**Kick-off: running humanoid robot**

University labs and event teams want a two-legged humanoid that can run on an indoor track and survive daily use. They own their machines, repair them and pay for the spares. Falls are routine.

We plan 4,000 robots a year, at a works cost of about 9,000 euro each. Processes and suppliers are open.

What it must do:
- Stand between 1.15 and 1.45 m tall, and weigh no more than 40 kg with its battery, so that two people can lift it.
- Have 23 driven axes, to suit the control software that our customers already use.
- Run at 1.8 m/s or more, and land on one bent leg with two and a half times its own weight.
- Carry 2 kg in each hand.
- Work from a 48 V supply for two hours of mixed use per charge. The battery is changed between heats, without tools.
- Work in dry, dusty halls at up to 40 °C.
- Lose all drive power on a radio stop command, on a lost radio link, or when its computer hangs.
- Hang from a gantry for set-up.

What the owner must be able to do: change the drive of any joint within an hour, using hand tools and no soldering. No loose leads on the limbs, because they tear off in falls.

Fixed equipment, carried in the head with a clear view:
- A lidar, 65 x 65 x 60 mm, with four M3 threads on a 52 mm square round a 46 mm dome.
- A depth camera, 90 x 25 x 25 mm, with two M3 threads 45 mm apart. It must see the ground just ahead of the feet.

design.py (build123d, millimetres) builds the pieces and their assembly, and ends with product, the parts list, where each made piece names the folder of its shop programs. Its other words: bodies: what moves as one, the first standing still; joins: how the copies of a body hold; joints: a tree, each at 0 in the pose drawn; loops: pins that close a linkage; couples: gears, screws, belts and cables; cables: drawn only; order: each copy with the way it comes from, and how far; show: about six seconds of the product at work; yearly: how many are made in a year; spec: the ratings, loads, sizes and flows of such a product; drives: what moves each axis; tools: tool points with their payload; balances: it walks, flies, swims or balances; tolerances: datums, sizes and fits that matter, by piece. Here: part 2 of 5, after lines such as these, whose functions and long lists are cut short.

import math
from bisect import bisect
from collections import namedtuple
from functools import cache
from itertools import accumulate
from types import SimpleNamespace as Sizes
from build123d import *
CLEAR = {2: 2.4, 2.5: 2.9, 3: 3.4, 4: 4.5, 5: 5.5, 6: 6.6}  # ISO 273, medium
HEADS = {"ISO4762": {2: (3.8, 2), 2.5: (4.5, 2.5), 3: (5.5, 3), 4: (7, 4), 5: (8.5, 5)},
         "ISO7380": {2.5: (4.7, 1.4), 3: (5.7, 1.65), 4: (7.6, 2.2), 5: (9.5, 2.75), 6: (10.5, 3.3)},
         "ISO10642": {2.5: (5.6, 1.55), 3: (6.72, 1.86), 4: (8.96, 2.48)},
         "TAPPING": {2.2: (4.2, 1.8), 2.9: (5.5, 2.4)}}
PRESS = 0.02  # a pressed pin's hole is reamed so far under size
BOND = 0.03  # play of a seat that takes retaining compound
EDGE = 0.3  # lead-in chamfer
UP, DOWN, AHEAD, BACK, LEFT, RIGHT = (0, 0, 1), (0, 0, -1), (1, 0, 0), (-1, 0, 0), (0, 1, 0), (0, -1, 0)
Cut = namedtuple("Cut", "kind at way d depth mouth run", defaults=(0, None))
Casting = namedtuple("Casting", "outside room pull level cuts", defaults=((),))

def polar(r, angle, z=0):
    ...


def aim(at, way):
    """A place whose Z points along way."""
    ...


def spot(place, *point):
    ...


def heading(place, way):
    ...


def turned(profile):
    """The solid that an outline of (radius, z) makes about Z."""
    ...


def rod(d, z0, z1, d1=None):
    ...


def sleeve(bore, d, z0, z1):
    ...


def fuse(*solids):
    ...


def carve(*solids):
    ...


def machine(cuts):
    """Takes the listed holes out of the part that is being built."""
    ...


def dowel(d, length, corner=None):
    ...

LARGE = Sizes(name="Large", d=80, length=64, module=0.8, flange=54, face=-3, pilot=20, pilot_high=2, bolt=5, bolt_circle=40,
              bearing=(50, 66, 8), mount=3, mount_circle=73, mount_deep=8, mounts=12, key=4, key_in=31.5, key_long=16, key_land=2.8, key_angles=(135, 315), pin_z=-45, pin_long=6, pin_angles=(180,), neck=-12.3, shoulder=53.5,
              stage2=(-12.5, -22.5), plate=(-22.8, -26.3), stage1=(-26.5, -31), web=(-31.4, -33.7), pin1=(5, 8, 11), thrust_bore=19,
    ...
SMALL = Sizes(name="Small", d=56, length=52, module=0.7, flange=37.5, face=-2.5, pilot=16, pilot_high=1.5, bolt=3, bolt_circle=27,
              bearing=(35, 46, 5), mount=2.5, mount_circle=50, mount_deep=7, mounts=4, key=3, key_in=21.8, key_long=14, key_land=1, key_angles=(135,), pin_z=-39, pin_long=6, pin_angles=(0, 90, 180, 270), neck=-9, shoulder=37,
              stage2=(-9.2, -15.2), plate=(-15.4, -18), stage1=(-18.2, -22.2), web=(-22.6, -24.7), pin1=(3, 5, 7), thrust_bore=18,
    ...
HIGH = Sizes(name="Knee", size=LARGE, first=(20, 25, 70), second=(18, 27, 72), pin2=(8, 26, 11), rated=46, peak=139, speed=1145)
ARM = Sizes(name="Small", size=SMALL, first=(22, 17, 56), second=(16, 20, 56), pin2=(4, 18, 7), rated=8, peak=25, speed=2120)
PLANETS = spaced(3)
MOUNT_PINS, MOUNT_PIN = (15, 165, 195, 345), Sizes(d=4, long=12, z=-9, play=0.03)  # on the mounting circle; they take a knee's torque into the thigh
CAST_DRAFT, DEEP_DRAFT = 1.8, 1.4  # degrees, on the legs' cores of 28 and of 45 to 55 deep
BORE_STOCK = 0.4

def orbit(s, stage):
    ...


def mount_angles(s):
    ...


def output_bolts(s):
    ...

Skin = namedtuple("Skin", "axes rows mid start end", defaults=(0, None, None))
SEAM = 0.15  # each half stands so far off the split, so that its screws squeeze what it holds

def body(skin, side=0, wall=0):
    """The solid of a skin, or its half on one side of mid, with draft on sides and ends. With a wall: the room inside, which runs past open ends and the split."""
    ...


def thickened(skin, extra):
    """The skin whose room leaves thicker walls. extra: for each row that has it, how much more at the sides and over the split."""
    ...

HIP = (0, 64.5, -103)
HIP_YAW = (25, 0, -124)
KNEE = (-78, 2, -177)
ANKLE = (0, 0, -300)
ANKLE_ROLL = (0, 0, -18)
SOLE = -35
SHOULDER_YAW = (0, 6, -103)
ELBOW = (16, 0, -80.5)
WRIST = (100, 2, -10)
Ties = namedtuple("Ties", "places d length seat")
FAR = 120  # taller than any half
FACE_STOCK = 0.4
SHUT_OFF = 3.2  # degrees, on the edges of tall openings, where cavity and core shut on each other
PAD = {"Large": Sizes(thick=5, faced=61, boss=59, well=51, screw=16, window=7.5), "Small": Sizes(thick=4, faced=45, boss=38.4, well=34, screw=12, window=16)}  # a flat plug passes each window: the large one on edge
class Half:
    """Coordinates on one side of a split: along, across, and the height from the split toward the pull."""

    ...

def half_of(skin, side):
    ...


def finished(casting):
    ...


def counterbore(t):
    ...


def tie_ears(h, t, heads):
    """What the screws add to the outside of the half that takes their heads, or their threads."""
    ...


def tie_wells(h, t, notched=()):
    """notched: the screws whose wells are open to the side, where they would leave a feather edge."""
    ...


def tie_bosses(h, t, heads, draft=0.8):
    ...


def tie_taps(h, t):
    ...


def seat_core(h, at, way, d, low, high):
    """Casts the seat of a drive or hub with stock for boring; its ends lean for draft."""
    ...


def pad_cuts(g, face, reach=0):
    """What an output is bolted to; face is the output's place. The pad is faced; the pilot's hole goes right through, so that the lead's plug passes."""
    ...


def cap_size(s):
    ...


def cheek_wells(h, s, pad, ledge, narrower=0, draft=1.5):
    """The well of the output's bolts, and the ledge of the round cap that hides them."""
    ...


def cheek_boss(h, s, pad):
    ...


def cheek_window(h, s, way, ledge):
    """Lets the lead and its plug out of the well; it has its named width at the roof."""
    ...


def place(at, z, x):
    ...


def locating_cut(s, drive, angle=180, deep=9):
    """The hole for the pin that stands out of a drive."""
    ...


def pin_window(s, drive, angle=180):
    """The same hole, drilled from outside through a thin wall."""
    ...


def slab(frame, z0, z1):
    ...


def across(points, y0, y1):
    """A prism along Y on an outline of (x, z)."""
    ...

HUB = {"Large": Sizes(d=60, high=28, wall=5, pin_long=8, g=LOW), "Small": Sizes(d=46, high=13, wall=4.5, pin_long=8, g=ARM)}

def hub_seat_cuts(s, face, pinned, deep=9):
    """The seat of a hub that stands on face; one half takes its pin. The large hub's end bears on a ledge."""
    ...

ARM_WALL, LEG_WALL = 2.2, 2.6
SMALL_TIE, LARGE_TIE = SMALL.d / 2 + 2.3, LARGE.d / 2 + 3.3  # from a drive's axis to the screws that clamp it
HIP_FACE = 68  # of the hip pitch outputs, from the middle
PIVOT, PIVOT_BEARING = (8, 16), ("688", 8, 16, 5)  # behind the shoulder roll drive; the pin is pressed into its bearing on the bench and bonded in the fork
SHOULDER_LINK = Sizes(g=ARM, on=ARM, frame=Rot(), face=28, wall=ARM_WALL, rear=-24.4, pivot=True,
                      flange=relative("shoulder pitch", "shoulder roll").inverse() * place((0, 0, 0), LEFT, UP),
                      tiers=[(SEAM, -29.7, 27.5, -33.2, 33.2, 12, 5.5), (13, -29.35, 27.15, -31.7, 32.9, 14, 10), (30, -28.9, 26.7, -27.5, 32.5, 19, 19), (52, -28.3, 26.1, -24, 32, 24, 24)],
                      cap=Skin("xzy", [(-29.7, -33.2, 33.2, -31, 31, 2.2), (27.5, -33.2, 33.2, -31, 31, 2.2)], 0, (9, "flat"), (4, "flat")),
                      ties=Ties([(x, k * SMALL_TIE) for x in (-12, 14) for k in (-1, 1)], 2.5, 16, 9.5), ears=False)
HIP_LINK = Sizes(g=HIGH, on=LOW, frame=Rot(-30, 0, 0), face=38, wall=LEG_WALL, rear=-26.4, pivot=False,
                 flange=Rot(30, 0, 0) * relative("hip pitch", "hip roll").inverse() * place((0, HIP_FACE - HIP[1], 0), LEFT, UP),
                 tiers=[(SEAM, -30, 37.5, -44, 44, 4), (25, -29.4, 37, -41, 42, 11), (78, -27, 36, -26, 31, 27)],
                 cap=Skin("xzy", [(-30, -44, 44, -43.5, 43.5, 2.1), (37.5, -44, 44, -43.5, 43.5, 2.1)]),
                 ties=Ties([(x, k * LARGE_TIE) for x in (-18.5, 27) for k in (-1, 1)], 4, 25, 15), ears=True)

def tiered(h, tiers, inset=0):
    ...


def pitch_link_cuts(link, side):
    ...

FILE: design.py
def pitch_link(link, side):
    """The half with the flange (side -1), or the cap that clamps the roll drive in it."""
    s, h, cap = link.g.size, half_of(link.cap, side), side > 0
    beyond = lambda depth: slab(link.flange, depth - 100, depth)
    with BuildPart() as outside:
        fuse(body(link.cap, side) if cap else tiered(h, link.tiers), *tie_ears(h, link.ties, cap) * link.ears)
        carve(*tie_wells(h, link.ties) if cap else [beyond(-FACE_STOCK)])
    with BuildPart() as room:
        if not cap:
            fuse(tiered(h, link.tiers, link.wall))
            carve(beyond(PAD[s.name].thick), *tie_bosses(h, link.ties, False))
            carve(*(h.block((x - 1.2, x + 1.2), sorted((math.copysign(PAD[s.name].faced / 2 - 3, z), 2 * z)), -2, FAR / 1.5, 1, 0, 0.7) for x, z in link.ties.places))
            carve(*[h.block((link.tiers[0][1] - 5, link.rear - 0.9), (-15, 15), -2, FAR / 2, 1, 0)] * link.pivot)
        fuse(seat_core(h, (0, 0, 0), AHEAD, s.d, link.rear - 0.8, link.face + 3), *[seat_core(h, (0, 0, 0), AHEAD, PIVOT_BEARING[2], -34, -20)] * link.pivot)
    return h.casting(outside, room, pitch_link_cuts(link, side))


@cache
def shoulder_link(side):
    return pitch_link(SHOULDER_LINK, side)


@cache
def hip_link(side):
    return pitch_link(HIP_LINK, side)


# ---------------------------------------------------------------- Shoulder fork
FORK = Skin("zyx", [(-76, -27.3, 39.3, -32, 32, 2.2), (-60, -27.3, 39.3, -33.5, 33.5, 2.2), (-36, -27, 38, -39.5, 39.5, 2.7), (-12, -30, 34, -42, 42, 4.2), (30, -30, 30, -42, 42, 4.5)], 0, None, (30, "round"))
FORK_GAP, FORK_LEDGE = (-30.3, 28.6), 40.4
FORK_OUTPUT = place((SHOULDER_LINK.face, 0, 0), AHEAD, UP)
FORK_DRIVE = place(SHOULDER_YAW, DOWN, AHEAD)
FORK_TIES = Ties([(z, SHOULDER_YAW[1] + k * SMALL_TIE) for z in (-71.5, -61.5) for k in (-1, 1)], 2.5, 16, 9.5)
FORK_TAB = Sizes(z=(-78.7, -73), half=7, high=31.2)  # stands in the gap over the upper arm, at the yaw's zero
FORK_BITE = [(40, -45), (40, 50), (-22, 50), (-22, 29), (-39, 24), (-49.5, 4), (-53, -45)]  # clears the link that it straddles


def fork_cuts(side):
    mouth = FORK_TAB.z[0] - 0.3 if side > 0 else FORK.rows[0][0] - 1
    seat = Cut("bore", (0, SHOULDER_YAW[1], mouth), UP, SMALL.d, SHOULDER_YAW[2] + SMALL.length + 0.5 - mouth)
    if side > 0:
        return [*pad_cuts(ARM, FORK_OUTPUT), *tie_taps(half_of(FORK, side), FORK_TIES), seat]
    return [Cut("ream", (FORK_GAP[0] + 0.4, 0, 0), BACK, PIVOT[0] + BOND, 12, PIVOT[0] + 2 * (0.4 + EDGE)), locating_cut(SMALL, FORK_DRIVE), seat]


@cache
def fork(side):
    """Half of the shoulder's roll link: a cheek above, half the clamp of the yaw drive below."""
    h, front = half_of(FORK, side), side > 0
    with BuildPart() as outside:
        fuse(body(FORK, side), *[h.block(FORK_TAB.z, [SHOULDER_YAW[1] + k * FORK_TAB.half for k in (-1, 1)], 24, FORK_TAB.high, radius=1)] * front)
        carve(*cheek_wells(h, SMALL, SHOULDER_LINK.face, FORK_LEDGE) if front else [h.peg(0, 0, cap_size(SMALL) + 0.3, FORK_LEDGE, draft=3), h.peg(0, 0, PIVOT[0] - 1.4, 28), *tie_wells(h, FORK_TIES)])
    with BuildPart() as room:
        fuse(body(FORK, side, ARM_WALL), h.prism(FORK_BITE, -1, abs(FORK_GAP[front]), radius=6))
        carve(h.block((-80, -59.5), (-60, 60), -2, FAR / 2, 1), *tie_bosses(h, FORK_TIES, not front))
        carve(*[cheek_boss(h, SMALL, SHOULDER_LINK.face)] if front else [h.peg(0, 0, PIVOT[0] + 6, -FORK_GAP[0]), h.peg(0, 0, cap_size(SMALL) + 3, FORK_LEDGE - ARM_WALL - 0.3, draft=10)])
        fuse(seat_core(h, (0, SHOULDER_YAW[1], 0), UP, SMALL.d + 0.1, -82, -48), *[cheek_window(h, SMALL, -1, FORK_LEDGE)] * front)
    return h.casting(outside, room, fork_cuts(side))


# ---------------------------------------------------------------- Upper arm: built in a frame that leans from the hub to the elbow
ARM_HUB_Z = -HUB["Small"].high / 2
ARM_FRAME = Pos(0, 0, ARM_HUB_Z) * Rot(0, -math.degrees(math.atan2(ELBOW[0], ARM_HUB_Z - ELBOW[2])), 0)
ARM_ELBOW = -math.hypot(ELBOW[0], ARM_HUB_Z - ELBOW[2])
ARM_TOP, ELBOW_FACE, ELBOW_BARREL = 24, 26, 31
UPPER_ARM = Skin("zyx", [(ARM_ELBOW - ELBOW_BARREL, -21, 25.5, -31, 31, 6), (-68, -22, 25.5, -31, 31, 6), (-48, -30, 25.5, -30, 30, 4.5), (-30, -31, 26, -31, 29, 3.2),
                         (-5, -32, 31.5, -32.5, 31, 2.3), (15, -32, 32, -29, 35.5, 2.1), (38, -32, 32, -24, 40, 2.1)], 0, (ELBOW_BARREL, "barrel"), None)
ARM_OUTPUT = ARM_FRAME.inverse() * place((0, 0, 0), DOWN, AHEAD)
ELBOW_DRIVE, ELBOW_PIN = place((0, ELBOW_FACE, ARM_ELBOW), LEFT, UP), -90  # the pin lies so far round from the socket's opposite
ARM_HUB_TIES = Ties([(-3.5, k * (HUB["Small"].d / 2 + 2.9)) for k in (-1, 1)], 3, 20, 11)  # they draw the hub into the back half, which beds all its length
ARM_TIES = Ties([(ARM_ELBOW + k * SMALL_TIE, y) for k, y in ((1, 17), (1, -8), (-1, 2))], 2.5, 16, 11)
SCOOP, PAD_RUBBER, PAD_WIDE = [(10, -60), (10, -26), (21, -14), (40, -8)], 1.2, 40  # the hollow in which the forearm folds, as (x, z), and its rubber pad


def upper_arm_cuts(side):
    cuts = [cut for ties in (ARM_HUB_TIES, ARM_TIES) for cut in tie_taps(half_of(UPPER_ARM, side), ties)] if side > 0 else [pin_window(SMALL, ELBOW_DRIVE, 180 - ELBOW_PIN)]
    return [*cuts, *hub_seat_cuts(SMALL, ARM_OUTPUT, side < 0, 14), Cut("bore", (0, ELBOW_FACE + 1, ARM_ELBOW), RIGHT, SMALL.d, SMALL.length + 1.5)]


@cache
def upper_arm(side):
    h, front, drive = half_of(UPPER_ARM, side), side > 0, (0, 0, ARM_ELBOW)
    above = slab(ARM_FRAME.inverse(), ARM_TOP, 80)
    scoop = lambda wall: across([*((x - wall, z + wall) for x, z in SCOOP), (40, SCOOP[0][1])], -50, 50)
    with BuildPart() as outside:
        fuse(body(UPPER_ARM, side), *tie_ears(h, ARM_TIES._replace(places=ARM_TIES.places[-1:]), not front))
        carve(*[above, scoop(0) - aim(drive, LEFT) * rod(2 * ELBOW_BARREL - 0.6, -60, 60)] if front else [*tie_wells(h, ARM_HUB_TIES), *tie_wells(h, ARM_TIES)])
    with BuildPart() as room:
        fuse(body(UPPER_ARM, side, ARM_WALL))
        carve(h.block((-6, -1.3 if front else 13), (-50, 50), -2, 50, 1, 0, 1), *[scoop(ARM_WALL)] * front, *tie_bosses(h, ARM_HUB_TIES, not front), *tie_bosses(h, ARM_TIES, not front))
        carve(h.block((ARM_ELBOW - 40, ARM_ELBOW + 14), (-50, 50), -2, 50, 1), *(h.block((ARM_ELBOW, z), (y - 1.2, y + 1.2), -2, 50, 1, 0, 1) for z, y in ARM_TIES.places[:2]))
        fuse(seat_core(h, drive, LEFT, SMALL.d, -32, 32), ARM_OUTPUT * rod(HUB["Small"].d - 2 * BORE_STOCK, -1, 24) & h.block((-14.3, 30), (-40, 40), -26, 40, radius=0), ARM_OUTPUT * rod(SMALL.d + 2, -ARM_TOP - 8, 0.5))
        fuse(h.block((ARM_ELBOW + 20, ARM_ELBOW + 34), (-26.6, -20), -1, 7), *[above & h.block((0, 60), (-45, 45), -1, 50)] * (not front))
    return h.casting(outside, room, upper_arm_cuts(side))


def elbow_pad_outline():
    (x, _), (_, z), slope = SCOOP[0], SCOOP[1], Vector(SCOOP[2]) - Vector(SCOOP[1])
    out, end = PAD_RUBBER * Vector(slope.Y, -slope.X).normalized(), Vector(x, z) + slope * 0.95
    return [(x, ARM_ELBOW + 30), (x, z), (end.X, end.Y), (end.X + out.X, end.Y + out.Y), (x + PAD_RUBBER, z - 0.4), (x + PAD_RUBBER, ARM_ELBOW + 30)]


def make_elbow_pad():
    with BuildPart() as pad:
        add(across(elbow_pad_outline(), -PAD_WIDE / 2, PAD_WIDE / 2))
    return pad.part


# ---------------------------------------------------------------- Elbow link and forearm
CLAMP_END = 66
ELBOW_CHEEK = Skin("xzy", [(-30, -30, 30, -29, 42, 4.5), (10, -32, 29, -29, 42, 4.5), (42, -41, 22, -29, 39.8, 3.2), (CLAMP_END, -41.5, 21.5, -29, 33.5, 2.1)], WRIST[1], (30, "round"), None)
ELBOW_CLAMP = Skin("xzy", [(45, -41, 21, -29, 33, 2.1), (CLAMP_END, -41.5, 21.5, -29, 33, 2.1)], WRIST[1])
ELBOW_OUTPUT = place((0, ELBOW_FACE, 0), LEFT, BACK)
WRIST_DRIVE = place(WRIST, AHEAD, LEFT)
ELBOW_TIES = Ties([(57, WRIST[2] + k * SMALL_TIE) for k in (-1, 1)], 2.5, 16, 10)
ELBOW_LEDGE = FORK_LEDGE - WRIST[1]
ELBOW_BITE = Sizes(edge=[(-40, 45), (-40, -55), (18, -55), (38, -22), (38, 8), (46, 22), (46, 45)], root=6)  # clears the upper arm; root: the radius under the cheek's rim
ELBOW_WALLS = {10: (2, 0), 42: (0.8, 0)}  # the forearm hangs on this channel
FOREARM_END, HAND_STUB = 114, (26, 20)
FOREARM = Skin("xzy", [(0.5, -29.5, 29.5, -29.5, 29.5, 2), (30, -29, 29, -28, 28, 2), (75, -24, 24, -22, 22, 2), (FOREARM_END, -20, 20, -18, 18, 2)])
FOREARM_OUTPUT = place((0, 0, 0), AHEAD, LEFT)
FOREARM_TIES = Ties([*((6.5, k * (HUB["Small"].d / 2 + 2.3)) for k in (-1, 1)), *((80, k * 15) for k in (-1, 1))], 2.5, 16, 9)
HAND_PIN = FOREARM_END - HAND_STUB[1] / 2


def elbow_link_cuts(side):
    seat = Cut("bore", (CLAMP_END + 1, *WRIST[1:]), BACK, SMALL.d, CLAMP_END + 1.2 - WRIST[0] + SMALL.length)
    return [*pad_cuts(ARM, ELBOW_OUTPUT), *tie_taps(half_of(ELBOW_CHEEK, side), ELBOW_TIES), seat] if side > 0 else [pin_window(SMALL, WRIST_DRIVE), seat]


@cache
def elbow_link(side):
    """The cheek on the elbow's output (side 1), or the cap that clamps the wrist drive in it."""
    h, cheek, pad = half_of(ELBOW_CHEEK, side), side > 0, ELBOW_FACE - WRIST[1]
    with BuildPart() as outside:
        fuse(body(ELBOW_CHEEK if cheek else ELBOW_CLAMP, side), *tie_ears(h, ELBOW_TIES, not cheek))
        carve(*cheek_wells(h, SMALL, pad, ELBOW_LEDGE) if cheek else tie_wells(h, ELBOW_TIES))
    with BuildPart() as room:
        if cheek:
            fuse(body(thickened(ELBOW_CHEEK, ELBOW_WALLS), side, ARM_WALL), h.eased(h.prism(ELBOW_BITE.edge, -1, pad + 0.6, radius=8), ELBOW_BITE.root, -1))
            carve(h.block((55, 75), (-60, 60), -2, FAR / 2, 1), *tie_bosses(h, ELBOW_TIES, False), cheek_boss(h, SMALL, pad))
        fuse(seat_core(h, (0, *WRIST[1:]), AHEAD, SMALL.d, WRIST[0] - SMALL.length - 1.2, CLAMP_END + 5), *[cheek_window(h, SMALL, 1, ELBOW_LEDGE)] * cheek)
    return h.casting(outside, room, elbow_link_cuts(side))


def forearm_cuts(side):
    h = half_of(FOREARM, side)
    return [*(tie_taps(h, FOREARM_TIES) if side > 0 else []), *hub_seat_cuts(SMALL, FOREARM_OUTPUT, side < 0)]


@cache
def forearm(side):
    """The halves clamp the hub at one end; at the other their pegs hold the stub of the hand."""
    h, heads = half_of(FOREARM, side), side < 0
    with BuildPart() as outside:
        fuse(body(FOREARM, side))
        carve(*tie_wells(h, FOREARM_TIES) * heads)
    with BuildPart() as room:
        fuse(body(FOREARM, side, ARM_WALL))
        carve(h.block((-5, 11.5), (-50, 50), -2, 40, 1), h.block((FOREARM_END - HAND_STUB[1] + 3, FOREARM_END + 5), (-50, 50), -2, 40, 1), *tie_bosses(h, FOREARM_TIES, heads))
        fuse(seat_core(h, (0, 0, 0), AHEAD, HUB["Small"].d, -4, 15), seat_core(h, (0, 0, 0), AHEAD, HAND_STUB[0] + 2 * BORE_STOCK, FOREARM_END - HAND_STUB[1], FOREARM_END + 4))
        carve(h.peg(HAND_PIN, 0, 5.6, 6, 30))
    return h.casting(outside, room, forearm_cuts(side))


KNUCKLE = 190
CUFF = Sizes(d=45, start=FOREARM_END + 0.3, long=20, edge=1.5)
PALM = Skin("xzy", [(128, -18, 18, -16, 18, 2.1), (140, -25, 24, -18, 21, 2.3), (154, -35, 32, -17, 22, 2.7), (176, -41, 40, -15, 19, 3), (192, -42, 41, -17, 14, 3.2), (211, -38, 39, -21, 3, 3)], None, None, (9, "flat"))
STRAP = Sizes(x=(118, 131), z=(-14, 10), high=25)  # closes the cuff
KNUCKLE_PADS = Sizes(x=((156, 166), (170, 184)), z=(-23, 22), high=1.5)
# A digit leaves "at" along X on an arc of the radius "curl". radii: at its root, in the middle, and where its tip begins.
FINGER_PITCH, FINGER_Y, FINGER_CURL, TIP_SLENDER = 19, 1, 62, 1.5
FINGERS = [Sizes(at=Pos(x, FINGER_Y, FINGER_PITCH * (k - 1.5)), curl=FINGER_CURL, angle=angle, radii=radii)
           for k, (x, angle, radii) in enumerate(((176, 62, (10.5, 10.5, 7.5)), (182, 71, (11.5, 11, 8)), (186, 73, (11.5, 11, 8)), (187, 66, (10.5, 11, 8))))]
THUMB = Sizes(at=Pos(138, -1, 10) * Rot(0, -44, 0) * Rot(0, 0, -6), curl=400, angle=14, radii=(13, 12, 8))
# The rubber is moulded over a plate, which stiffens wrist, palm and the thumb's root. Its tang holds it in the mould, and the rubber keys through its holes
HAND_PLATE = Sizes(thick=3, corner=2, hole=6, holes=[(130, 0), (155, -8), (155, 14), (180, -14), (180, 14)],
                   edge=[(87, -9), (116, -9), (124, -14), (138, -14), (158, -26), (176, -30), (197, -28), (197, 28), (172, 30), (168, 39), (162, 39), (138, 15), (124, 14), (116, 9), (87, 9)])  # x, z


def digit(f):
    root, middle, tip = f.radii
    long = f.curl * math.radians(f.angle)
    shaft = [(long * t, root * (1 - t) * (1 - 2 * t) + 4 * middle * t * (1 - t) + tip * t * (2 * t - 1)) for t in (k / 12 for k in range(13))]
    point = [(long + TIP_SLENDER * run, r) for r, run, _ in (polar(tip * (1 - a / 900), a) for a in (22, 44, 64, 80))]
    with BuildPart() as part:
        for run, r in shaft + point:
            with BuildSketch(Plane(f.at * Pos(0, -f.curl) * Rot(0, 0, -math.degrees(run / f.curl)) * place((0, f.curl, 0), AHEAD, RIGHT))):
                Circle(r)
        loft()
    return part.part


@cache
def make_hand_plate():
    p = HAND_PLATE
    with BuildPart() as plate:
        with BuildSketch(Plane.XZ) as blank:
            Polygon(*p.edge, align=None)
            fillet(blank.vertices(), p.corner)
            with Locations(*p.holes):
                Circle(p.hole / 2, mode=Mode.SUBTRACT)
        extrude(amount=p.thick / 2, both=True)
    return plate.part


@cache
def make_left_hand():
    back, palm, pads = Half("xzy", 0, 1), body(PALM), KNUCKLE_PADS
    with BuildPart() as hand:
        fuse(palm)
        for x in pads.x:
            fuse(back.block(x, pads.z, 5, 26, radius=3, draft=3) & Pos(0, pads.high) * palm)
        for f in *FINGERS, THUMB:
            fuse(digit(f))
        fuse(aim((CUFF.start, 0, 0), AHEAD) * dowel(CUFF.d, CUFF.long, CUFF.edge))
        fuse(back.block(STRAP.x, STRAP.z, 10, STRAP.high, radius=3, draft=5))
        fuse(aim((0, 0, 0), AHEAD) * rod(HAND_STUB[0], FOREARM_END - HAND_STUB[1], FOREARM_END + 2))
        carve(*(aim((HAND_PIN, 0, 0), way) * rod(5.7, 5.5, 20, 6.4) for way in (LEFT, RIGHT)), make_hand_plate())
    return hand.part


# ---------------------------------------------------------------- Hip roll link: a cheek in front of the roll drive, and the clamp of the yaw drive
HIP_CHEEK = Skin("zyx", [(-123.5, -44, 44, -19, 70, 2.6), (-70, -44, 44, -19, 71, 3.2), (-30, -43, 43, -19, 68.5, 4.2), (39, -40, 40, -19, 66.5, 4.5)], HIP_YAW[0], None, (39, "round"))
HIP_CLAMP = Skin("zyx", [(-123.5, -44, 44, -18.6, 68, 2.1), (-56.5, -44, 44, -18.6, 68, 2.1)], HIP_YAW[0])
HIP_OUTPUT = place((HIP_LINK.face, 0, 0), AHEAD, UP)
HIP_YAW_DRIVE = place(HIP_YAW, DOWN, AHEAD)
HIP_TIES = Ties([(z, k * LARGE_TIE) for z in (-116, -98, -80) for k in (-1, 1)], 4, 25, 15)
HIP_LEDGE = 39.8
HIP_RELIEF = Sizes(start=-42, radius=20)  # clears the hip link
HIP_WALLS = {-123.5: (1.4, 0), -70: (3.4, 0), -30: (3.4, 0), 39: (0.6, 0)}  # the whole leg hangs on this channel
HIP_RIBS = Sizes(y=17, thick=3, crest=[(-97, 20), (-18, 20)])  # from the well's boss down onto the yaw drive's clamp


def hip_roll_cuts(side):
    seat = Cut("bore", HIP_YAW, UP, LARGE.d, LARGE.length + 0.3)
    return [*pad_cuts(HIGH, HIP_OUTPUT), *tie_taps(half_of(HIP_CHEEK, side), HIP_TIES), seat] if side > 0 else [locating_cut(LARGE, HIP_YAW_DRIVE), seat]


@cache
def hip_roll_link(side):
    h, cheek, pad = half_of(HIP_CHEEK, side), side > 0, HIP_LINK.face - HIP_YAW[0]
    with BuildPart() as outside:
        fuse(body(HIP_CHEEK if cheek else HIP_CLAMP, side), *tie_ears(h, HIP_TIES, not cheek))
        carve(*cheek_wells(h, LARGE, pad, HIP_LEDGE) if cheek else tie_wells(h, HIP_TIES))
    with BuildPart() as room:
        if cheek:
            fuse(body(thickened(HIP_CHEEK, HIP_WALLS), side, LEG_WALL), h.relief(HIP_RELIEF.start, pad + 0.6, HIP_RELIEF.radius))
            carve(*(h.rib(HIP_RIBS.crest, k * HIP_RIBS.y, HIP_RIBS.thick) for k in (-1, 1)))
            carve(*(h.block((z - 1.2, z + 1.2), (-60, 60), -2, FAR / 2, 1, 0, 1) for z in (-122.5, -98, -80)), *tie_bosses(h, HIP_TIES, False), cheek_boss(h, LARGE, pad))
        fuse(seat_core(h, (HIP_YAW[0], 0, 0), UP, LARGE.d, -130, HIP_YAW[2] + LARGE.length + 1.3), *[cheek_window(h, LARGE, -1, HIP_LEDGE)] * cheek)
    return h.casting(outside, room, hip_roll_cuts(side))


# ---------------------------------------------------------------- Thigh
KNEE_BARREL, KNEE_FACE, KNEE_WALL = 44.8, 21, 24.5
THIGH = Skin("zxy", [(KNEE[2] - KNEE_BARREL, KNEE[0] - KNEE_BARREL, KNEE[0] + KNEE_BARREL, -27, 34, 7), (-168, -124, -31, -28, 34, 6.5), (-140, -116, -17, -44, 34, 5),
                     (-100, -66, 3, -44, 36, 4), (-50, -50, 28, -44, 41, 3.2), (-18, -45, 42, -44, 43.5, 2.7), (-0.5, -44, 44.5, -44, 44, 2.5)], -14, (KNEE_BARREL, "round"), None)
THIGH_OUTPUT = place((0, 0, 0), DOWN, LEFT)
KNEE_SOCKET = 45  # degrees forward of the top
KNEE_DRIVE = place((KNEE[0], KNEE_FACE, KNEE[2]), LEFT, (math.sin(math.radians(KNEE_SOCKET)), 0, math.cos(math.radians(KNEE_SOCKET))))
HUB_TIES = Ties([(z, k * (HUB["Large"].d / 2 + 4.5)) for z in (-12.5, -27) for k in (-1, 1)], 5, 20, 10)
HUB_RIBS, HUB_BOSS, HUB_LEDGE = ((-3.4, 5), (-13.8, -11.2), (-30, -25.5)), 8.5, 44  # the hub is gripped at both ends; the bore of the ledge that it stands on
THIGH_LINE = Sizes(z=-14, wide=0.8, deep=0.5)  # a groove round the top
THIGH_TIES = Ties([(-62, -48), (-62, 16), (-118, -49.5), (-150, -27.2)], 4, 20, 10)
NOOK = [(-175, -140), (-175, -78), (-140, -52.5), (-95, -54), (-60, -54), (-60, -140)]  # the calf folds into it: (z, x)
# The flat under the shin's cheek, outside and inside. Its step meets the nook well above the crook, with the radius "root" at its foot
KNEE_FLAT = Sizes(edge=[(-240, -140), (-240, -20), (-168, -20), (-94, -64), (-94, -140)], inside=[(-243, -143), (-243, -17), (-167, -17), (-90, -63), (-90, -143)], root=10)
# The outer shell's neck carries the knee's whole torque: a radius fills the crook between nook and barrel, and a rib runs behind it from one screw's boss to the next.
# back: the nook's wall there; core: keeps the rib's root thin. The folded shin passes a gap in the rim (z, x, height) and a bevel at the flat (depth, angle)
CROOK = Sizes(radius=10, back=-52.8, rib=[(-118, -47), (-118, -51), (-141.5, -53), (-151.5, -28), (-148.5, -26.5), (-139.5, -47)],
              core=[(-126, -44.5), (-137.5, -54.5), (-140.5, -43)], gap=((-147, -126), (-68, -45), 3), bevel=(1.3, 70))


def crook(h):
    """What the radius adds between the nook's wall and the knee's barrel."""
    x, flat, (deep, angle) = CROOK.back - CROOK.radius, KNEE_WALL - THIGH.mid, CROOK.bevel
    z = KNEE[2] + math.sqrt((KNEE_BARREL - 0.7 + CROOK.radius) ** 2 - (x - KNEE[0]) ** 2)
    hollow = [h.peg(z, x, 2 * CROOK.radius, -4, draft=1), h.peg(z, x, 2 * CROOK.radius, flat - deep, flat + 2, draft=angle)]
    return h.prism([KNEE[::-2], (KNEE[2], x + 2 * CROOK.radius), (z, x + 2 * CROOK.radius), (z, x)], -3, flat + 1, radius=0, draft=0) - hollow


def thigh_cuts(side):
    cuts, h = hub_seat_cuts(LARGE, THIGH_OUTPUT, side < 0), half_of(THIGH, side)
    if side < 0:
        return cuts
    mount, circle = HEADS["ISO10642"][LARGE.mount][0], lambda a, z: spot(KNEE_DRIVE, *polar(LARGE.mount_circle / 2, a, z))
    return [Cut("pocket", spot(KNEE_DRIVE, 0, 0, LARGE.face - 8), LEFT, LARGE.d + 0.05, 8 - LARGE.face - 0.5), *tie_taps(h, HUB_TIES), *tie_taps(h, THIGH_TIES), *cuts,
            *(Cut("ream", circle(a, -0.5), LEFT, MOUNT_PIN.d + MOUNT_PIN.play, 5) for a in MOUNT_PINS),
            *(Cut("sink", circle(a, KNEE_WALL - KNEE_FACE), RIGHT, CLEAR[LARGE.mount], 5, mount) for a in mount_angles(LARGE))]


@cache
def thigh(side):
    """The outer shell carries the knee drive; the inner one clamps the hub and lets the drive's back show."""
    h, outer, knee, hub = half_of(THIGH, side), side > 0, KNEE[::-2], HUB["Large"]
    spine = 1.5 if outer else 3.3  # half the rib under the hub; the inner one takes its pin
    web = lambda along, across: h.block(along, across, -2, 70, 1, 0, DEEP_DRAFT)
    nook, line = lambda wall: h.prism([(z, x + wall) for z, x in NOOK], -2, 70, 1, 3, DEEP_DRAFT if wall else 1), [THIGH_LINE.z + k * THIGH_LINE.wide / 2 for k in (-1, 1)]
    with BuildPart() as outside:
        fuse(body(THIGH, side))
        carve(nook(0) - [h.peg(*knee, 2 * KNEE_BARREL - 0.8, -3, 80, -1, 1), *[crook(h)] * outer], h.block(line, (-60, 60), -0.5, 70, 1, 0, 0.5) - body(THIGH, side, THIGH_LINE.deep))
        carve(*[h.eased(h.prism(KNEE_FLAT.edge, KNEE_WALL - THIGH.mid, 70, 1, 12, 25), KNEE_FLAT.root, 0), h.peg(*knee, PAD["Large"].faced, 20)] if outer else [*tie_wells(h, HUB_TIES, (3,)), *tie_wells(h, THIGH_TIES, (1, 3))])
    with BuildPart() as room:
        fuse(body(THIGH, side, LEG_WALL))
        carve(nook(LEG_WALL), *(web(rib, (-60, 60)) for rib in HUB_RIBS), web((-27, 0), (-spine, spine)))
        carve(*[h.peg(*p, HUB_BOSS, -2, draft=DEEP_DRAFT) for p in HUB_TIES.places] if outer else [*tie_bosses(h, HUB_TIES, True), *(web((z, 0), (x - 4.5, x + 4.5)) for z, x in HUB_TIES.places[2:])])
        carve(*(web((z - 3, z + 3), (x, 60)) for z, x in HUB_TIES.places[1::2]))  # ties the front bosses to the wall
        carve(*tie_bosses(h, THIGH_TIES, not outer, DEEP_DRAFT), *[h.prism(CROOK.rib, -2, 40, 1, 0, DEEP_DRAFT)] * outer)
        fuse(*[h.prism(CROOK.core, -1, 40, draft=DEEP_DRAFT)] * outer)
        carve(*[h.prism(KNEE_FLAT.inside, KNEE_FACE - 0.5 - FACE_STOCK - THIGH.mid, 70, 1, 12, 25)] * outer)
        fuse(h.peg(*knee, LARGE.d + 2, -1, KNEE_FACE - 0.5 - FACE_STOCK - THIGH.mid, -1, 2) if outer else h.peg(*knee, LARGE.d + 2.4, -1, 34, -1, 1))
        fuse(*[h.prism([spot(KNEE_DRIVE, r, y, 0)[::-2] for r, y in ((36, -3.8), (59, -3.8), (59, 3.8), (36, 3.8))], -1, 34, radius=2.5)] * (not outer))  # the lead comes down to the knee's plug
        fuse(*[h.block(*CROOK.gap[:2], -1, CROOK.gap[2], draft=SHUT_OFF)] * outer)
        for d, end in (hub.d, 2.5 - hub.high), (HUB_LEDGE, -hub.high - 8):
            fuse(seat_core(h, (0, 0, 0), UP, d, end, 5))
        fuse(*(h.block((end, 5), (-d / 2, d / 2), -1, -THIGH.mid, radius=0) for d, end in ((hub.d + 1, -0.3 - hub.high), (HUB_LEDGE + 0.5, -hub.high - 8)) if outer))
    return h.casting(outside, room, thigh_cuts(side))


# ---------------------------------------------------------------- Shin: two shells on a core that clamps both ankle drives
CORE_HALF, ANKLE_FACE, CRANK, CRANK_HUB, CRANK_THICK, LEVER_RISE = 14, 26, 25, 36, 5, 10
ANKLE_DRIVES = [(10, -1, -80), (6, 1, -144)]  # x, the side that the output faces, z
SHIN_FRONT, SHIN_LEAN = 47, 3.5  # the plane on which the guard lies: its x at the knee, and its lean


def shin_front(z):
    return SHIN_FRONT + z * math.tan(math.radians(SHIN_LEAN))


CALF = [(-311.5, -11.5, 11.5, 22, 4), (-292, -11, 14, 22, 4), (-255, -11, 21, 22, 4), (-222, -16, 29, 26, 4), (-192, -28, 34.5, 38, 5), (-165, -33, 36.5, 48.5, 8), (-135, -33, 38.5, 49, 9), (-80, -30, 42, 49, 9)]
SHIN_OUTER = Skin("zxy", [*((z, a, b, -y, y, n) for z, a, b, y, n in CALF), (-45, -28, 41, -48, 48, 8), (-8, -36, 37, -46, 46, 5), (37, -37, 37, -46, 46, 5)], CORE_HALF - SEAM, (11.5, "round"), (37, "round"))
SHIN_INNER = Skin("zxy", [*((z, a, b, -y, y, n) for z, a, b, y, n in CALF), (-40, -24, 43, -48, 48, 9)], SEAM - CORE_HALF, (11.5, "round"), (4, "flat"))
SHIN_OUTPUT = place((0, KNEE_FACE - KNEE[1], 0), LEFT, UP)
SHIN_TIES = Ties([(-56.5, 36), (-52, -18), (-182, 24.5), (-232, 9), (-270, 4)], 4, 40, 2 * CORE_HALF + 3.2)
SHIN_PINS, SHIN_PIN = [(-270, 11), (-232, 16)], (4, 36)  # pressed in the core, they set both shells and so bring the ankle's bushes in line
SHIN_LEDGE, KNEE_CLEAR = 30.4, KNEE_BARREL + 1.5
SHIN_RELIEF = Sizes(start=-36, radius=22)  # clears the thigh
SHIN_WALLS = {-80: (0.9, 0.4), -45: (3.4, 1.4), -8: (1.6, 1.8), 37: (0.6, 0.4)}  # the outer cheek carries the whole leg
SHIN_RIBS = Sizes(x=(-11, 21), thick=3, crest=[(-106, 31), (-72, 15), (-15, 15)])  # from the well's boss out over the upper drive's back
SHIN_WEBS = [((-56, -48.8), (-25.5, -18), -2), ((-54, -50), (-18, -11), 15)]  # z, x and lower edge; they tie a screw's boss to back wall and rib
SHIN_FACING = Sizes(d=63, x=(-20, 30), z=(-350, -10))  # core and shells are faced where they meet, and with that the seats of the bushes' flanges
ANKLE_PIN, PIN_UNDER, CROSS_PRESS = (8, 36), 0.02, 0.03  # the pins are ground to f7
BUSH = Sizes(d=10, long=5.5, flange=15, thick=1, over=0.03, play=0.02)  # plain bushes in H7 seats, for the 1.5 kN that each takes in a landing
CORE_EDGE = [(-44.5, 43.8), (-45.5, 34), (-51, 27.5), (-48, 14), (-48.5, -1), (-52.5, -10), (-47, -15), (-45, -23.5), (-80, -26), (-135, -30), (-168, -30), (-180, -9), (-255, -10),
             (-274.5, -9.5), (-274.5, 15.5), (-196, 34.5)]
CORE_DRAFT, CORE_SLIT = 0.9, 4.6  # the draft of its outside
CORED_TIES = SHIN_TIES.places[:3]  # these screws' holes core out thick places; the others are drilled
CORE_HOLE = (-61, -18.3, 7)  # z, x and diameter of a round window
CORE_WINDOWS = [[(-85, -23.5), (-139, -27.2), (-123, -17.5), (-115.4, -2.4), (-108, -2.4), (-100, -14.5)],
                [(-98, 37.7), (-127, 36), (-116.4, 18.6), (-108.4, 18.6)], [(-151.5, -27.2), (-166.3, -27.2), (-177, -9.5), (-172.5, -6), (-165, -16.8)], [(-160, 34.2), (-176.5, 33), (-176.5, 13), (-170, 24.5)],
                [(-179, -5.5), (-179, 19), (-187, 19.5), (-187.5, 29.7), (-200, 29.5), (-228, 23.2), (-228, 6), (-231, -6.3)], [(-233.5, -6.5), (-236, 6), (-236, 21), (-265.8, 14.5), (-265.8, -6.5)]]
PINCH, GUARD_SCREWS, GUARD_SEAT = Ties([(-112.3, 0)], 4, 20, 0), (-48, -192), 2.4
PINCH_SEAT = (ANKLE_DRIVES[0][0] + ANKLE_DRIVES[1][0]) / 2 + 10
ANKLE_RATING = {"pitch": {"rated": 16, "peak": 50, "speed": ARM.speed}, "roll": {"rated": 12, "peak": 38, "speed": ARM.speed}}  # both drives together


def ankle_drive(k):
    """Its plug points up, toward the lead that feeds it."""
    x, way, z = ANKLE_DRIVES[k]
    return place((x, way * ANKLE_FACE, z), (0, way, 0), UP)

def shin_facing(y, way):
    """Takes the stock off the face at y; the cutter points along way in Y."""
    f = SHIN_FACING
    return [Cut("face", (x, y - way, f.z[0]), (0, way, 0), f.d, 1, run=(0, 0, f.z[1] - f.z[0])) for x in f.x]


def rod_way(h):
    """The opening through which a rod leaves the calf."""
    return [h.block((-250 - e, top), (-45 - e, e - 7.6), -1 - e, high, radius=3, draft=SHUT_OFF) for top, high, e in ((-170.4, 23, 0), (-173, 34, 0.3))]


def shin_cuts(side):
    h, (d, long) = half_of(SHIN_OUTER if side > 0 else SHIN_INNER, side), SHIN_PIN
    seats = [*shin_facing(side * CORE_HALF, side), Cut("ream", h.at(ANKLE[2], 0, SEAM), h.pull, BUSH.d, 10, BUSH.d + 2 * EDGE), *(Cut("ream", h.at(*p, SEAM), h.pull, d + 0.02, long / 2 - CORE_HALF + 0.5, d + 2 * EDGE) for p in SHIN_PINS)]
    return [*pad_cuts(HIGH, SHIN_OUTPUT), *(Cut("tap", h.at(*p, SEAM), h.pull, SHIN_TIES.d, 13.5) for p in SHIN_TIES.places), *seats] if side > 0 else seats


@cache
def shin(side):
    outer = side > 0
    skin = SHIN_OUTER if outer else SHIN_INNER
    h, pad, screws = half_of(skin, side), KNEE_FACE - KNEE[1] - SHIN_OUTER.mid, SHIN_TIES._replace(seat=SHIN_TIES.seat - 2 * CORE_HALF + SEAM)
    with BuildPart() as outside:
        fuse(body(skin._replace(mid=skin.mid - side * FACE_STOCK), side))
        carve(h.peg(ANKLE[2], 0, BUSH.d - 1.8, -1, 30))
        carve(*cheek_wells(h, LARGE, pad, SHIN_LEDGE, 1, SHUT_OFF) if outer else [h.peg(0, 0, 2 * KNEE_CLEAR, -1), *tie_wells(h, screws)])
    with BuildPart() as room:
        fuse(body(thickened(skin, SHIN_WALLS) if outer else skin, side, LEG_WALL), *rod_way(h), *[h.relief(SHIN_RELIEF.start, KNEE_WALL + 1 - KNEE[1] - skin.mid, SHIN_RELIEF.radius)] if outer else [])
        carve(h.peg(ANKLE[2], 0, 26, -2), *tie_bosses(h, screws, not outer), *tie_bosses(h, screws._replace(places=SHIN_PINS), False))
        if outer:
            carve(cheek_boss(h, LARGE, pad), *(h.rib(SHIN_RIBS.crest, x, SHIN_RIBS.thick) for x in SHIN_RIBS.x))
            carve(*(h.block(z, x, low, 50, 1, 0) for z, x, low in SHIN_WEBS))
            fuse(cheek_window(h, LARGE, -1, SHIN_LEDGE))
        else:
            carve(h.peg(0, 0, 2 * (KNEE_CLEAR + LEG_WALL), -2), h.block((-52, -36), (-32, -13), -2, 50, 1, 0), h.block((-61.5, -51.5), (36, 50), -2, 50, 1, 0))
    return h.casting(outside, room, shin_cuts(side), FACE_STOCK)


def core_cuts():
    waist = (ANKLE_DRIVES[0][0] + ANKLE_DRIVES[1][0]) / 2
    z, seat = PINCH.places[0][0], PINCH_SEAT
    return [*shin_facing(CORE_HALF, -1), *shin_facing(-CORE_HALF, 1),
            *(Cut("bore", (x, CORE_HALF, z), RIGHT, SMALL.d - 2 * k * BORE_STOCK, 2 * CORE_HALF + 1) for k in (2, 1, 0) for x, _, z in ANKLE_DRIVES),
            Cut("plunge", (41, 0, z), BACK, counterbore(PINCH), 41 - seat), Cut("drill", (seat, 0, z), BACK, CLEAR[PINCH.d], seat - waist), Cut("tap", (waist, 0, z), BACK, PINCH.d, 11.6),
            *(Cut("slot", (x + 3 - SMALL.d / 2, -way * CORE_HALF, at), (0, way, 0), SMALL.key + 0.05, CORE_HALF + ANKLE_FACE + SMALL.pin_z + SMALL.key / 2, run=(-6.5, 0, 0)) for x, way, at in ANKLE_DRIVES),
            *(Cut("drill", (x, CORE_HALF, at), RIGHT, CLEAR[SHIN_TIES.d], 2 * CORE_HALF + 1) for at, x in SHIN_TIES.places if (at, x) not in CORED_TIES),
            *(Cut("ream", (x, CORE_HALF, at), RIGHT, SHIN_PIN[0] - PRESS, 2 * CORE_HALF + 1, SHIN_PIN[0] + 2 * EDGE) for at, x in SHIN_PINS),
            *(Cut("tap", (shin_front(z), 0, z), heading(GUARD_FRAME, BACK), 3, 7) for z in GUARD_SCREWS),
            *(Cut("tap", spot(shin_plate_frame(), 0, 0, z), heading(shin_plate_frame(), BACK), 2.5, 5) for z in SHIN_PLATE.screws)]


GUARD_HOLLOW = [(-183, 17), (-169, 28), (-54, 28), (-38, 14), (-21, 12)]  # z, y; symmetric
GUARD_FRAME = Pos(SHIN_FRONT, 0, 0) * Rot(0, SHIN_LEAN, 0)
GUARD = Skin("zyx", [(-207, -16, 16, 0, 4, 4), (-196, -19, 19, 0, 4.5, 4), (-172, -32, 32, 0, 6, 4), (-62, -34, 34, 0, 6.5, 4), (-46, -31, 31, 0, 6.5, 4), (-36, -20, 20, 0, 6, 4), (-12, -17, 17, 0, 5, 4)], -SEAM, (3, "flat"), (3, "flat"))
SHIN_PLATE = Sizes(z=-237, half=(25, 13), notch=(5, 6), base=1.5, thick=2.2, pitch=5.6, groove=2.6, screws=(-12, 12))  # ribbed at 45 degrees; it lies on the core's front, under the guard


def core_edge():
    return [(z, shin_front(z) + 0.16 if x > 34 else x) for z, x in CORE_EDGE]


def shin_plate_frame():
    """The middle of the plate's back, on the drafted face of the core."""
    (z0, x0), (z1, x1) = core_edge()[-2:]
    slope = (x1 - x0) / (z1 - z0)
    return Pos(x0 + slope * (SHIN_PLATE.z - z0), 0, SHIN_PLATE.z) * Rot(0, math.degrees(math.atan(slope)), 0) * Pos(-(CORE_HALF + FACE_STOCK) * math.tan(math.radians(CORE_DRAFT)), 0, 0) * Rot(0, 0, CORE_DRAFT)


@cache
def shin_plate():
    h, p, ((z, y), (deep, wide)) = Half("zyx", 0, 1), SHIN_PLATE, (SHIN_PLATE.half, SHIN_PLATE.notch)
    end = [(z, -y), (z, -wide), (z - deep, 0), (z, wide), (z, y)]
    with BuildPart() as outside:
        fuse(h.prism([*end, *((-u, -v) for u, v in end)], 0, p.thick, radius=2, draft=3))
        carve(*(h.prism([(k * p.pitch + v + u * p.groove / 2, v) for u, v in ((-1, -20), (1, -20), (1, 20), (-1, 20))], p.base, p.thick + 1, 1, 0, 10) for k in range(-6, 7)))
        carve(*(well for u in p.screws for well in (h.peg(u, 0, 5.4, p.base, 4, draft=10), h.peg(u, 0, CLEAR[2.5], -1, 4))))
    return Casting(outside.part, None, AHEAD, 0)


def make_shin_plate():
    return finished(shin_plate())


@cache
def shin_core():
    """A web with two rings; one screw across the slit between them squeezes both. Each drive goes in output first, until its pin stands in an open slot."""
    h, top = Half("zxy", -CORE_HALF - FACE_STOCK - SEAM, 1), 2 * (CORE_HALF + FACE_STOCK) + SEAM
    (x0, _, z0), (x1, _, z1), waist = *ANKLE_DRIVES, PINCH.places[0][0]
    with BuildPart() as outside:
        fuse(h.prism(core_edge(), SEAM, top, radius=2, draft=CORE_DRAFT))
    with BuildPart() as room:
        fuse(*(h.peg(z, x, SMALL.d - 0.2, -1, top + 1, -1, CAST_DRAFT) for x, _, z in ANKLE_DRIVES), h.block((z1 + 20, z0 - 20), [(x0 + x1 + k * CORE_SLIT) / 2 for k in (-1, 1)], -1, top + 1, radius=0, draft=CAST_DRAFT))
        fuse(*(h.prism(corners, -1, top + 1, radius=1.6, draft=CAST_DRAFT) for corners in CORE_WINDOWS))
        fuse(*(h.peg(*p, CLEAR[SHIN_TIES.d] + 2, -1, top + 1, -1, CAST_DRAFT) for p in CORED_TIES), h.peg(*CORE_HOLE, -1, top + 1, -1, CAST_DRAFT))
    return h.casting(outside, room, core_cuts())


def guard_holes():
    return [(z / math.cos(math.radians(SHIN_LEAN)), 0) for z in GUARD_SCREWS]


@cache
def shin_guard():
    h, places = half_of(GUARD, 1), guard_holes()
    with BuildPart() as outside:
        fuse(body(GUARD, 1))
        carve(*(well for p in places for well in (h.peg(*p, 6.2, GUARD_SEAT), h.peg(*p, CLEAR[3], -1, 3))))
    with BuildPart() as room:
        fuse(h.prism([(z, way * y) for way in (1, -1) for z, y in GUARD_HOLLOW[::way]], -1, 3.2, radius=4, draft=10))
        fuse(h.block((-202, -170), (-14.8, 14.8), -1.5, 1, radius=3, draft=3))
        carve(*(h.peg(*p, 9, -2) for p in places))
    return h.casting(outside, room)


BALL, ROD_SPACING = Sizes(d=12.5, wide=11, neck=8.4, bore=6, eye=18, eye_wide=4.5, shank=42, thread=26), 27
ROD = Sizes(d=8, wall=1.5, thread=6, tapped=16, start=31)  # a tube, so that it doesn't buckle; start: its end, from the ball
STUDS, LUG_THICK = (16, 25), 10  # lengths of the screws through the balls at crank and foot; drawn tight, they hold 1.3 kN by friction
LOCK_NUT, WASHER = Sizes(flats=10, high=3), (6.4, 12, 1.6)  # the washer keeps the ball's neck from sinking into the foot
BALL_SEAT = ROD_SPACING - BALL.wide / 2 - WASHER[2]
CRANK_BALL = (-CRANK, 0, CRANK_THICK + BALL.wide / 2)  # in the frame of a drive's output
FOOT_BALL = (-CRANK * math.cos(math.radians(LEVER_RISE)), ROD_SPACING, CRANK * math.sin(math.radians(LEVER_RISE)) - ANKLE_ROLL[2])
CROSS = Sizes(long=26, wide=14, boss=13, relief=0.8, play=0.35)  # long: between the bushes' flanges; play: from a flange to its boss
ANKLE_SHIM = (8, 14, 0.3)  # one on each boss, picked from 0.2 to 0.5 so that it takes up the flange's tolerance and leaves the axis 0.05 to 0.15 of end play
LUG_FACING = Sizes(d=10, under=8.5)  # the cutter that faces the foot's lugs, and how far it goes below their axis
FOOT_PLATE, FOOT_LUG = (SOLE + 5, SOLE + 10), (CROSS.long / 2 + BUSH.thick, 20, 11.5)  # bottom and top; inner face, outer face, radius
FOOT_EDGE = [(-57, -22), (-57, 22), (-10, 27), (75, 31), (122, 22), (122, -22), (75, -31), (-10, -27)]
SHOE = Skin("xyz", [(-66, -33, 33, -40, 13, 3.5), (-20, -35, 35, -40, 12, 3.5), (34, -36, 36, -40, 15, 3), (72, -39, 39, -40, -2, 3), (140, -37, 37, -40, -15, 3)], FOOT_PLATE[0] - SEAM, (30, "round"), (45, "round"))


def rod_length(k):
    x, way, z = ANKLE_DRIVES[k]
    return round(math.dist((x, ANKLE_FACE + CRANK_BALL[2], z), (ANKLE[0], ROD_SPACING, ANKLE[2])))


def crank_outline():
    with BuildSketch() as shape:
        with BuildLine():
            CenterArc((0, 0), CRANK_HUB / 2, 0, 360)
            CenterArc(CRANK_BALL[:2], BALL.bore + 0.5, 0, 360)
        make_hull()
    return shape.sketch


def crank_cuts():
    top = Pos(0, 0, CRANK_THICK)
    return [Cut("pocket", spot(top), DOWN, SMALL.pilot + 0.02, CRANK_THICK + 0.5), Cut("tap", spot(top, *CRANK_BALL[:2]), DOWN, BALL.bore, CRANK_THICK + 1),
            *(Cut("sink", spot(top, *p), DOWN, CLEAR[SMALL.bolt], CRANK_THICK + 1, HEADS["ISO10642"][SMALL.bolt][0]) for p in output_bolts(SMALL)),
            *(Cut("ream", spot(top, *polar(orbit(SMALL, ARM.second), a)), DOWN, ARM.pin2[0] + 0.03, CRANK_THICK + 1) for a in PLANETS)]


def make_crank():
    with BuildPart() as crank:
        extrude(crank_outline(), CRANK_THICK)
        machine(crank_cuts())
    return crank.part


def rod_profile(k):
    """Along Z from the upper ball; both ends are tapped for the rod ends."""
    r, bore, thread, top, bottom = ROD.d / 2, ROD.d / 2 - ROD.wall, ROD.thread / 2, -ROD.start, ROD.start - rod_length(k)
    return [(r, top), (thread, top), (thread, top - ROD.tapped), (bore, top - ROD.tapped), (bore, bottom + ROD.tapped), (thread, bottom + ROD.tapped), (thread, bottom), (r, bottom)]


def rod_cuts(k):
    return [Cut("tap", (0, 0, z), way, ROD.thread, ROD.tapped) for z, way in ((-ROD.start, DOWN), (ROD.start - rod_length(k), UP))]


def thin_nut(d, size):
    with BuildPart() as nut:
        with BuildSketch():
            RegularPolygon(size.flats / 2, 6, major_radius=False)
            Circle(d / 2, mode=Mode.SUBTRACT)
        extrude(amount=size.high)
    return nut.part


def make_rod_end_ball():
    """A neck on each side lets it tilt as far as the ankle rolls."""
    with BuildPart() as ball:
        Sphere(BALL.d / 2)
        Cylinder(BALL.neck / 2, BALL.wide)
        Cylinder(BALL.bore / 2 + 0.02, BALL.d, mode=Mode.SUBTRACT)
    return ball.part


def make_rod_end_eye():
    """The shank points along -Z."""
    with BuildPart() as eye:
        Cylinder(BALL.eye / 2, BALL.eye_wide, rotation=(90, 0, 0))
        add(turned([(0, -BALL.d / 2), (2, -BALL.d / 2), (2, -BALL.eye / 2), (ROD.thread / 2, BALL.thread - BALL.shank), (ROD.thread / 2, -BALL.shank), (0, -BALL.shank)]))
        Sphere(BALL.d / 2 + 0.05, mode=Mode.SUBTRACT)
    return eye.part


def cross_cuts():
    d = ANKLE_PIN[0] - PIN_UNDER - CROSS_PRESS
    return [Cut("ream", (0, CROSS.long / 2, 0), RIGHT, d, CROSS.long + 1), Cut("ream", (CROSS.long / 2, *ANKLE_ROLL[1:]), BACK, d, CROSS.long + 1)]


def make_ankle_cross():
    with BuildPart() as cross:
        with Locations((0, 0, -1)):
            Box(CROSS.wide, CROSS.long - 2 * CROSS.relief, CROSS.wide + 2)
        with Locations((0, 0, ANKLE_ROLL[2] + 1)):
            Box(CROSS.long - 2 * CROSS.relief, CROSS.wide, CROSS.wide + 2)
        fuse(*(aim(c.at, c.way) * rod(CROSS.boss, CROSS.play, CROSS.long - CROSS.play) for c in cross_cuts()))
        machine(cross_cuts())
    return cross.part


def make_ankle_bush():
    bore, r = (ANKLE_PIN[0] + BUSH.play) / 2, (BUSH.d + BUSH.over) / 2
    return turned([(bore, 0), (BUSH.flange / 2, 0), (BUSH.flange / 2, BUSH.thick), (r, BUSH.thick), (r, BUSH.long), (bore, BUSH.long)])


def make_ankle_shim():
    return sleeve(ANKLE_SHIM[0] + 0.1, ANKLE_SHIM[1], 0, ANKLE_SHIM[2])


def make_ankle_pin():
    return dowel(ANKLE_PIN[0] - PIN_UNDER, ANKLE_PIN[1])


def foot_cuts():
    (x, y, z), seat = FOOT_BALL, BALL_SEAT
    return [*(Cut("face", (k * (FOOT_LUG[0] - LUG_FACING.d / 2), -y, FOOT_LUG[2]), DOWN, LUG_FACING.d, FOOT_LUG[2] + LUG_FACING.under, run=(0, 2 * y, 0)) for k in (-1, 1)),
            Cut("ream", (FOOT_LUG[1] + 1, 0, 0), BACK, BUSH.d, 2 * FOOT_LUG[1] + 2),
            *(cut for k in (-1, 1) for cut in (Cut("pocket", (x, k * (seat + 2), z), (0, -k, 0), 19, 2), Cut("tap", (x, k * seat, z), (0, -k, 0), BALL.bore, LUG_THICK + 0.5)))]


@cache
def foot():
    h, (inner, outer, radius), floor = Half("xyz", FOOT_PLATE[0] - SEAM, 1), FOOT_LUG, FOOT_PLATE[1] - FOOT_PLATE[0] + SEAM
    tier = lambda z, x0, x1, y0, y1: Wire.make_polygon([(x0, y0, z), (x1, y0, z), (x1, y1, z), (x0, y1, z)])
    seat, low = BALL_SEAT, FOOT_PLATE[1] - 1
    with BuildPart() as outside:
        fuse(h.prism(FOOT_EDGE, SEAM, floor, radius=14, draft=3))
        for k in -1, 1:
            fuse(Solid.make_loft([tier(z, *sorted((k * (inner - 0.6 + e), k * (outer + 0.6 - e))), -w, w) for z, e, w in ((low, -0.2, 17), (5, 0.2, radius), (radius, 0.3, 6))], ruled=True))
            fuse(Solid.make_loft([tier(z, x0, x1, *sorted((k * (seat - 5 + e), k * (seat + 0.9 - e))))
                                  for z, x0, x1, e in ((low, -50, -15, 0), (8, -33, -16, 0.3), (FOOT_BALL[2] + 3, -31, -18.2, 0.55), (FOOT_BALL[2] + 6.5, -28, -21.2, 0.62))], ruled=True))
            fuse(h.block((FOOT_BALL[0] - 4.9, FOOT_BALL[0] + 4.9), sorted((k * (seat + 0.5 - LUG_THICK), k * (seat - 2))), floor - 1, FOOT_BALL[2] + 4.5 - h.mid, radius=1, draft=0.6))  # lengthens the stud's thread
            fuse(Solid.make_loft([tier(z, outer - 2, x1, *sorted((k * (9.5 + e), k * (13 - e)))) for z, x1, e in ((low, 105, 0), (-8, 24, 0.4))]))
            fuse(h.block((-inner - 2, inner + 2), sorted((k * 9.3, k * 12.8)), floor - 1, 18, radius=0))  # carries the toe's load past the cross
    with BuildPart() as room:
        middle = seat + 0.7 - LUG_THICK / 2
        fuse(*(h.peg(FOOT_BALL[0], k * middle, 6, -1, 20, -1, 2) for k in (-1, 1)))  # cores out the roots of the rods' lugs
    return Casting(outside.part, room.part, UP, FOOT_PLATE[0], foot_cuts())


@cache
def shoe():
    h = half_of(SHOE, 1)
    with BuildPart() as outside:
        fuse(body(SHOE, 1))
    with BuildPart() as room:
        fuse(body(SHOE, 1, 2.5), h.block((-45, 36), (-28, 28), -1, 70, radius=14, draft=1))
    return h.casting(outside, room)


def sole_outline():
    with BuildSketch() as shape:
        add(Face(outer := body(SHOE, 1).faces().filter_by(Plane.XY).sort_by(Axis.Z)[0].outer_wire()).moved(Pos(0, 0, -FOOT_PLATE[0])))
    return shape.sketch


def make_sole():
    with BuildPart() as sole:
        extrude(Plane.XY.offset(SOLE) * sole_outline(), FOOT_PLATE[0] - SOLE, dir=UP)
    return sole.part


# ---------------------------------------------------------------- Pelvis: two halves round the waist drive and both hip pitch drives
PELVIS = Skin("zyx", [(-150, -66, 66, -47, 49, 6), (-90, -66, 66, -50, 52, 7), (-60, -65.5, 65.5, -52, 53, 6), (-34, -61, 61, -50, 50, 5)], 0, (47, "barrel"), (4, "flat"))
WAIST_FACE, COLLAR = 2, [(47, -40), (47, -26), (44, -23), (44, -2)]  # radius and height
WAIST_DRIVE = place((0, 0, WAIST_FACE), UP, BACK)
COLLAR_TIES = (-11, -28)  # two rows of screws clamp the waist drive
PELVIS_TIES = Ties([(z, k * y) for z, y in (*((z, LARGE_TIE) for z in COLLAR_TIES), (HIP[2] - LARGE_TIE, 23), (HIP[2] - LARGE_TIE, 60), (HIP[2] + LARGE_TIE, 52), (-46, LARGE_TIE)) for k in (-1, 1)], 4, 25, 15)
PELVIS_BOX = Sizes(z=(-130, -46), half=28, base=55, high=66, opening=(-119, -55), seat=4, screws=[(z, k * 13) for z in (-124.5, -51) for k in (-1, 1)])  # on the back; its lid carries the board
PELVIS_LEDGE = Sizes(outside=[(48, -102, -45, -27.5, 27.5, 5), (60, -60, -53, -23, 23, 3)], inside=[(46, -98, -48, -19.5, 19.5, 3), (57.4, -60, -55, -18.5, 18.5, 2)])  # it runs out into the face below. Tiers: x, z from and to, y from and to, radius
PELVIS_BOARD = Sizes(size=(36, 58), at=place((-56, 0, -88), AHEAD, LEFT), holes=[(0, -25), (0, 25)], trunk=[(0, 6.5), (0, -12)], legs=[(-12.5, 15.5), (12.5, 15.5)], waist=(7.5, -4))


def hip_drive(side):
    return place((0, side * HIP_FACE, HIP[2]), (0, side, 0), BACK)


def pelvis_cuts(side):
    drives = WAIST_DRIVE, hip_drive(1), hip_drive(-1)
    seats = [Cut("bore", spot(d), heading(d, DOWN), LARGE.d, LARGE.length + 0.5) for d in drives]
    h = half_of(PELVIS, side)
    if side > 0:
        waist, *hips = (locating_cut(LARGE, d, deep=5.5) for d in drives)
        return [*tie_taps(h, PELVIS_TIES), waist._replace(kind="ream", d=LARGE.key + 0.02), *hips, *seats]
    return [*(Cut("tap", h.at(*p, PELVIS_BOX.base), AHEAD, 2.5, 5) for p in PELVIS_BOX.screws), *seats]


@cache
def pelvis(side):
    h, front, box = half_of(PELVIS, side), side > 0, PELVIS_BOX
    with BuildPart() as outside:
        fuse(body(PELVIS, side), turned([(0, COLLAR[0][1]), *COLLAR, (0, COLLAR[-1][1])]) & h.block((-60, COLLAR[-1][1] - 0.1), (-60, 60), SEAM, 50), *tie_ears(h, PELVIS_TIES._replace(places=PELVIS_TIES.places[:8]), not front))
        if front:
            fuse(tiered(h, PELVIS_LEDGE.outside))
        else:
            fuse(h.block(box.z, (-box.half, box.half), 25, box.base, radius=9))
            carve(*tie_wells(h, PELVIS_TIES))
    with BuildPart() as room:
        fuse(body(PELVIS, side, LEG_WALL))
        carve(*(h.block((-160, -58), sorted((k * a, k * b)), -2, 70, 1, draft=1) for k in (-1, 1) for a, b in ((21, 25), (62.5, 70))), *tie_bosses(h, PELVIS_TIES, not front))
        carve(*[h.block((-46.5, -20), (-3.2, 3.2), -2, 70, 1, draft=0.7)] * front)
        fuse(seat_core(h, (0, 0, 0), UP, LARGE.d, WAIST_FACE - LARGE.length - 1.5, 6), seat_core(h, (0, 0, HIP[2]), LEFT, LARGE.d, -72, 72))
        if front:
            fuse(tiered(h, PELVIS_LEDGE.inside), h.block((-68, -60), (-27, 27), -1, 13))  # the ribs end blunt between the seats
        else:
            fuse(h.block((box.z[0] + 4.5, box.z[1] - 3.5), (7.5 - box.half, box.half - 7.5), -1, box.high, radius=4, draft=1))
            carve(*(h.peg(*p, 5.8, box.base - 8, draft=1) for p in box.screws))
    return h.casting(outside, room, pelvis_cuts(side))


@cache
def pelvis_lid():
    box, h, lean = PELVIS_BOX, Half("zyx", SEAM - PELVIS_BOX.base, -1), 0.8
    top, inset = box.high + h.mid, lambda e: ((box.z[0] + e, box.z[1] - e), (e - box.half, box.half - e))
    with BuildPart() as outside:
        fuse(h.block(*inset(lean), SEAM, top - 4, radius=9), h.block(*inset(lean + 0.5), top - 4, top, radius=9, draft=40))
        carve(*tie_wells(h, Ties(box.screws, 2.5, 8, box.seat + SEAM)))
    with BuildPart() as room:
        fuse(h.block((box.opening[0] - 1, box.opening[1]), inset(lean + LEG_WALL + 1)[1], -1, top - LEG_WALL, radius=3))
        carve(*(h.peg(spot(PELVIS_BOARD.at, *p)[2], 0, 6, h.mid - PELVIS_BOARD.at.position.X) for p in PELVIS_BOARD.holes))
    return h.casting(outside, room, [Cut("tap", spot(PELVIS_BOARD.at, *p), BACK, 2.5, 5) for p in PELVIS_BOARD.holes])


# ---------------------------------------------------------------- Waist column and torso frame
# The frame stands on the column's shoulder and grips the spigot with a rib at each end, each with its row of screws: at 3 kN a screw the ribs stay loaded up to 210 N m of pitching.
SPIGOT = Sizes(d=58, z=(48, 90), pin=84, ribs=((40, 52.5), (83.5, 88)), ties=(54, 85), corner=54.5)
COLUMN = [(37, 0), (37, 12), (32, 15), (32, 32), (38, 41), (38, SPIGOT.z[0] - WAIST_FACE)]  # radius and height over the waist's output
ZERO_SCREW = Sizes(z=6, seat=36)  # its head marks the waist's zero
WAIST_OUTPUT = place((0, 0, WAIST_FACE), UP, AHEAD)
FRAME_EDGE = [(SPIGOT.z[0] - 1.1, 44), (70, 46), (108, 86), (237, 86), (252, 99), (312, 83.5)]  # z, y; symmetric
FRAME_HIGH, FRAME_WALL = {1: 34, -1: 32}, 3
BATTERY = Sizes(y=(-78, 101), z=(112, 232), high={1: 53, -1: 27}, wall=2, corner=1, mouth=1.6, gate=(0, 77, 113))  # 182 x 120 x 80 over its plug; mouth: the lead-in of its bay, at the split
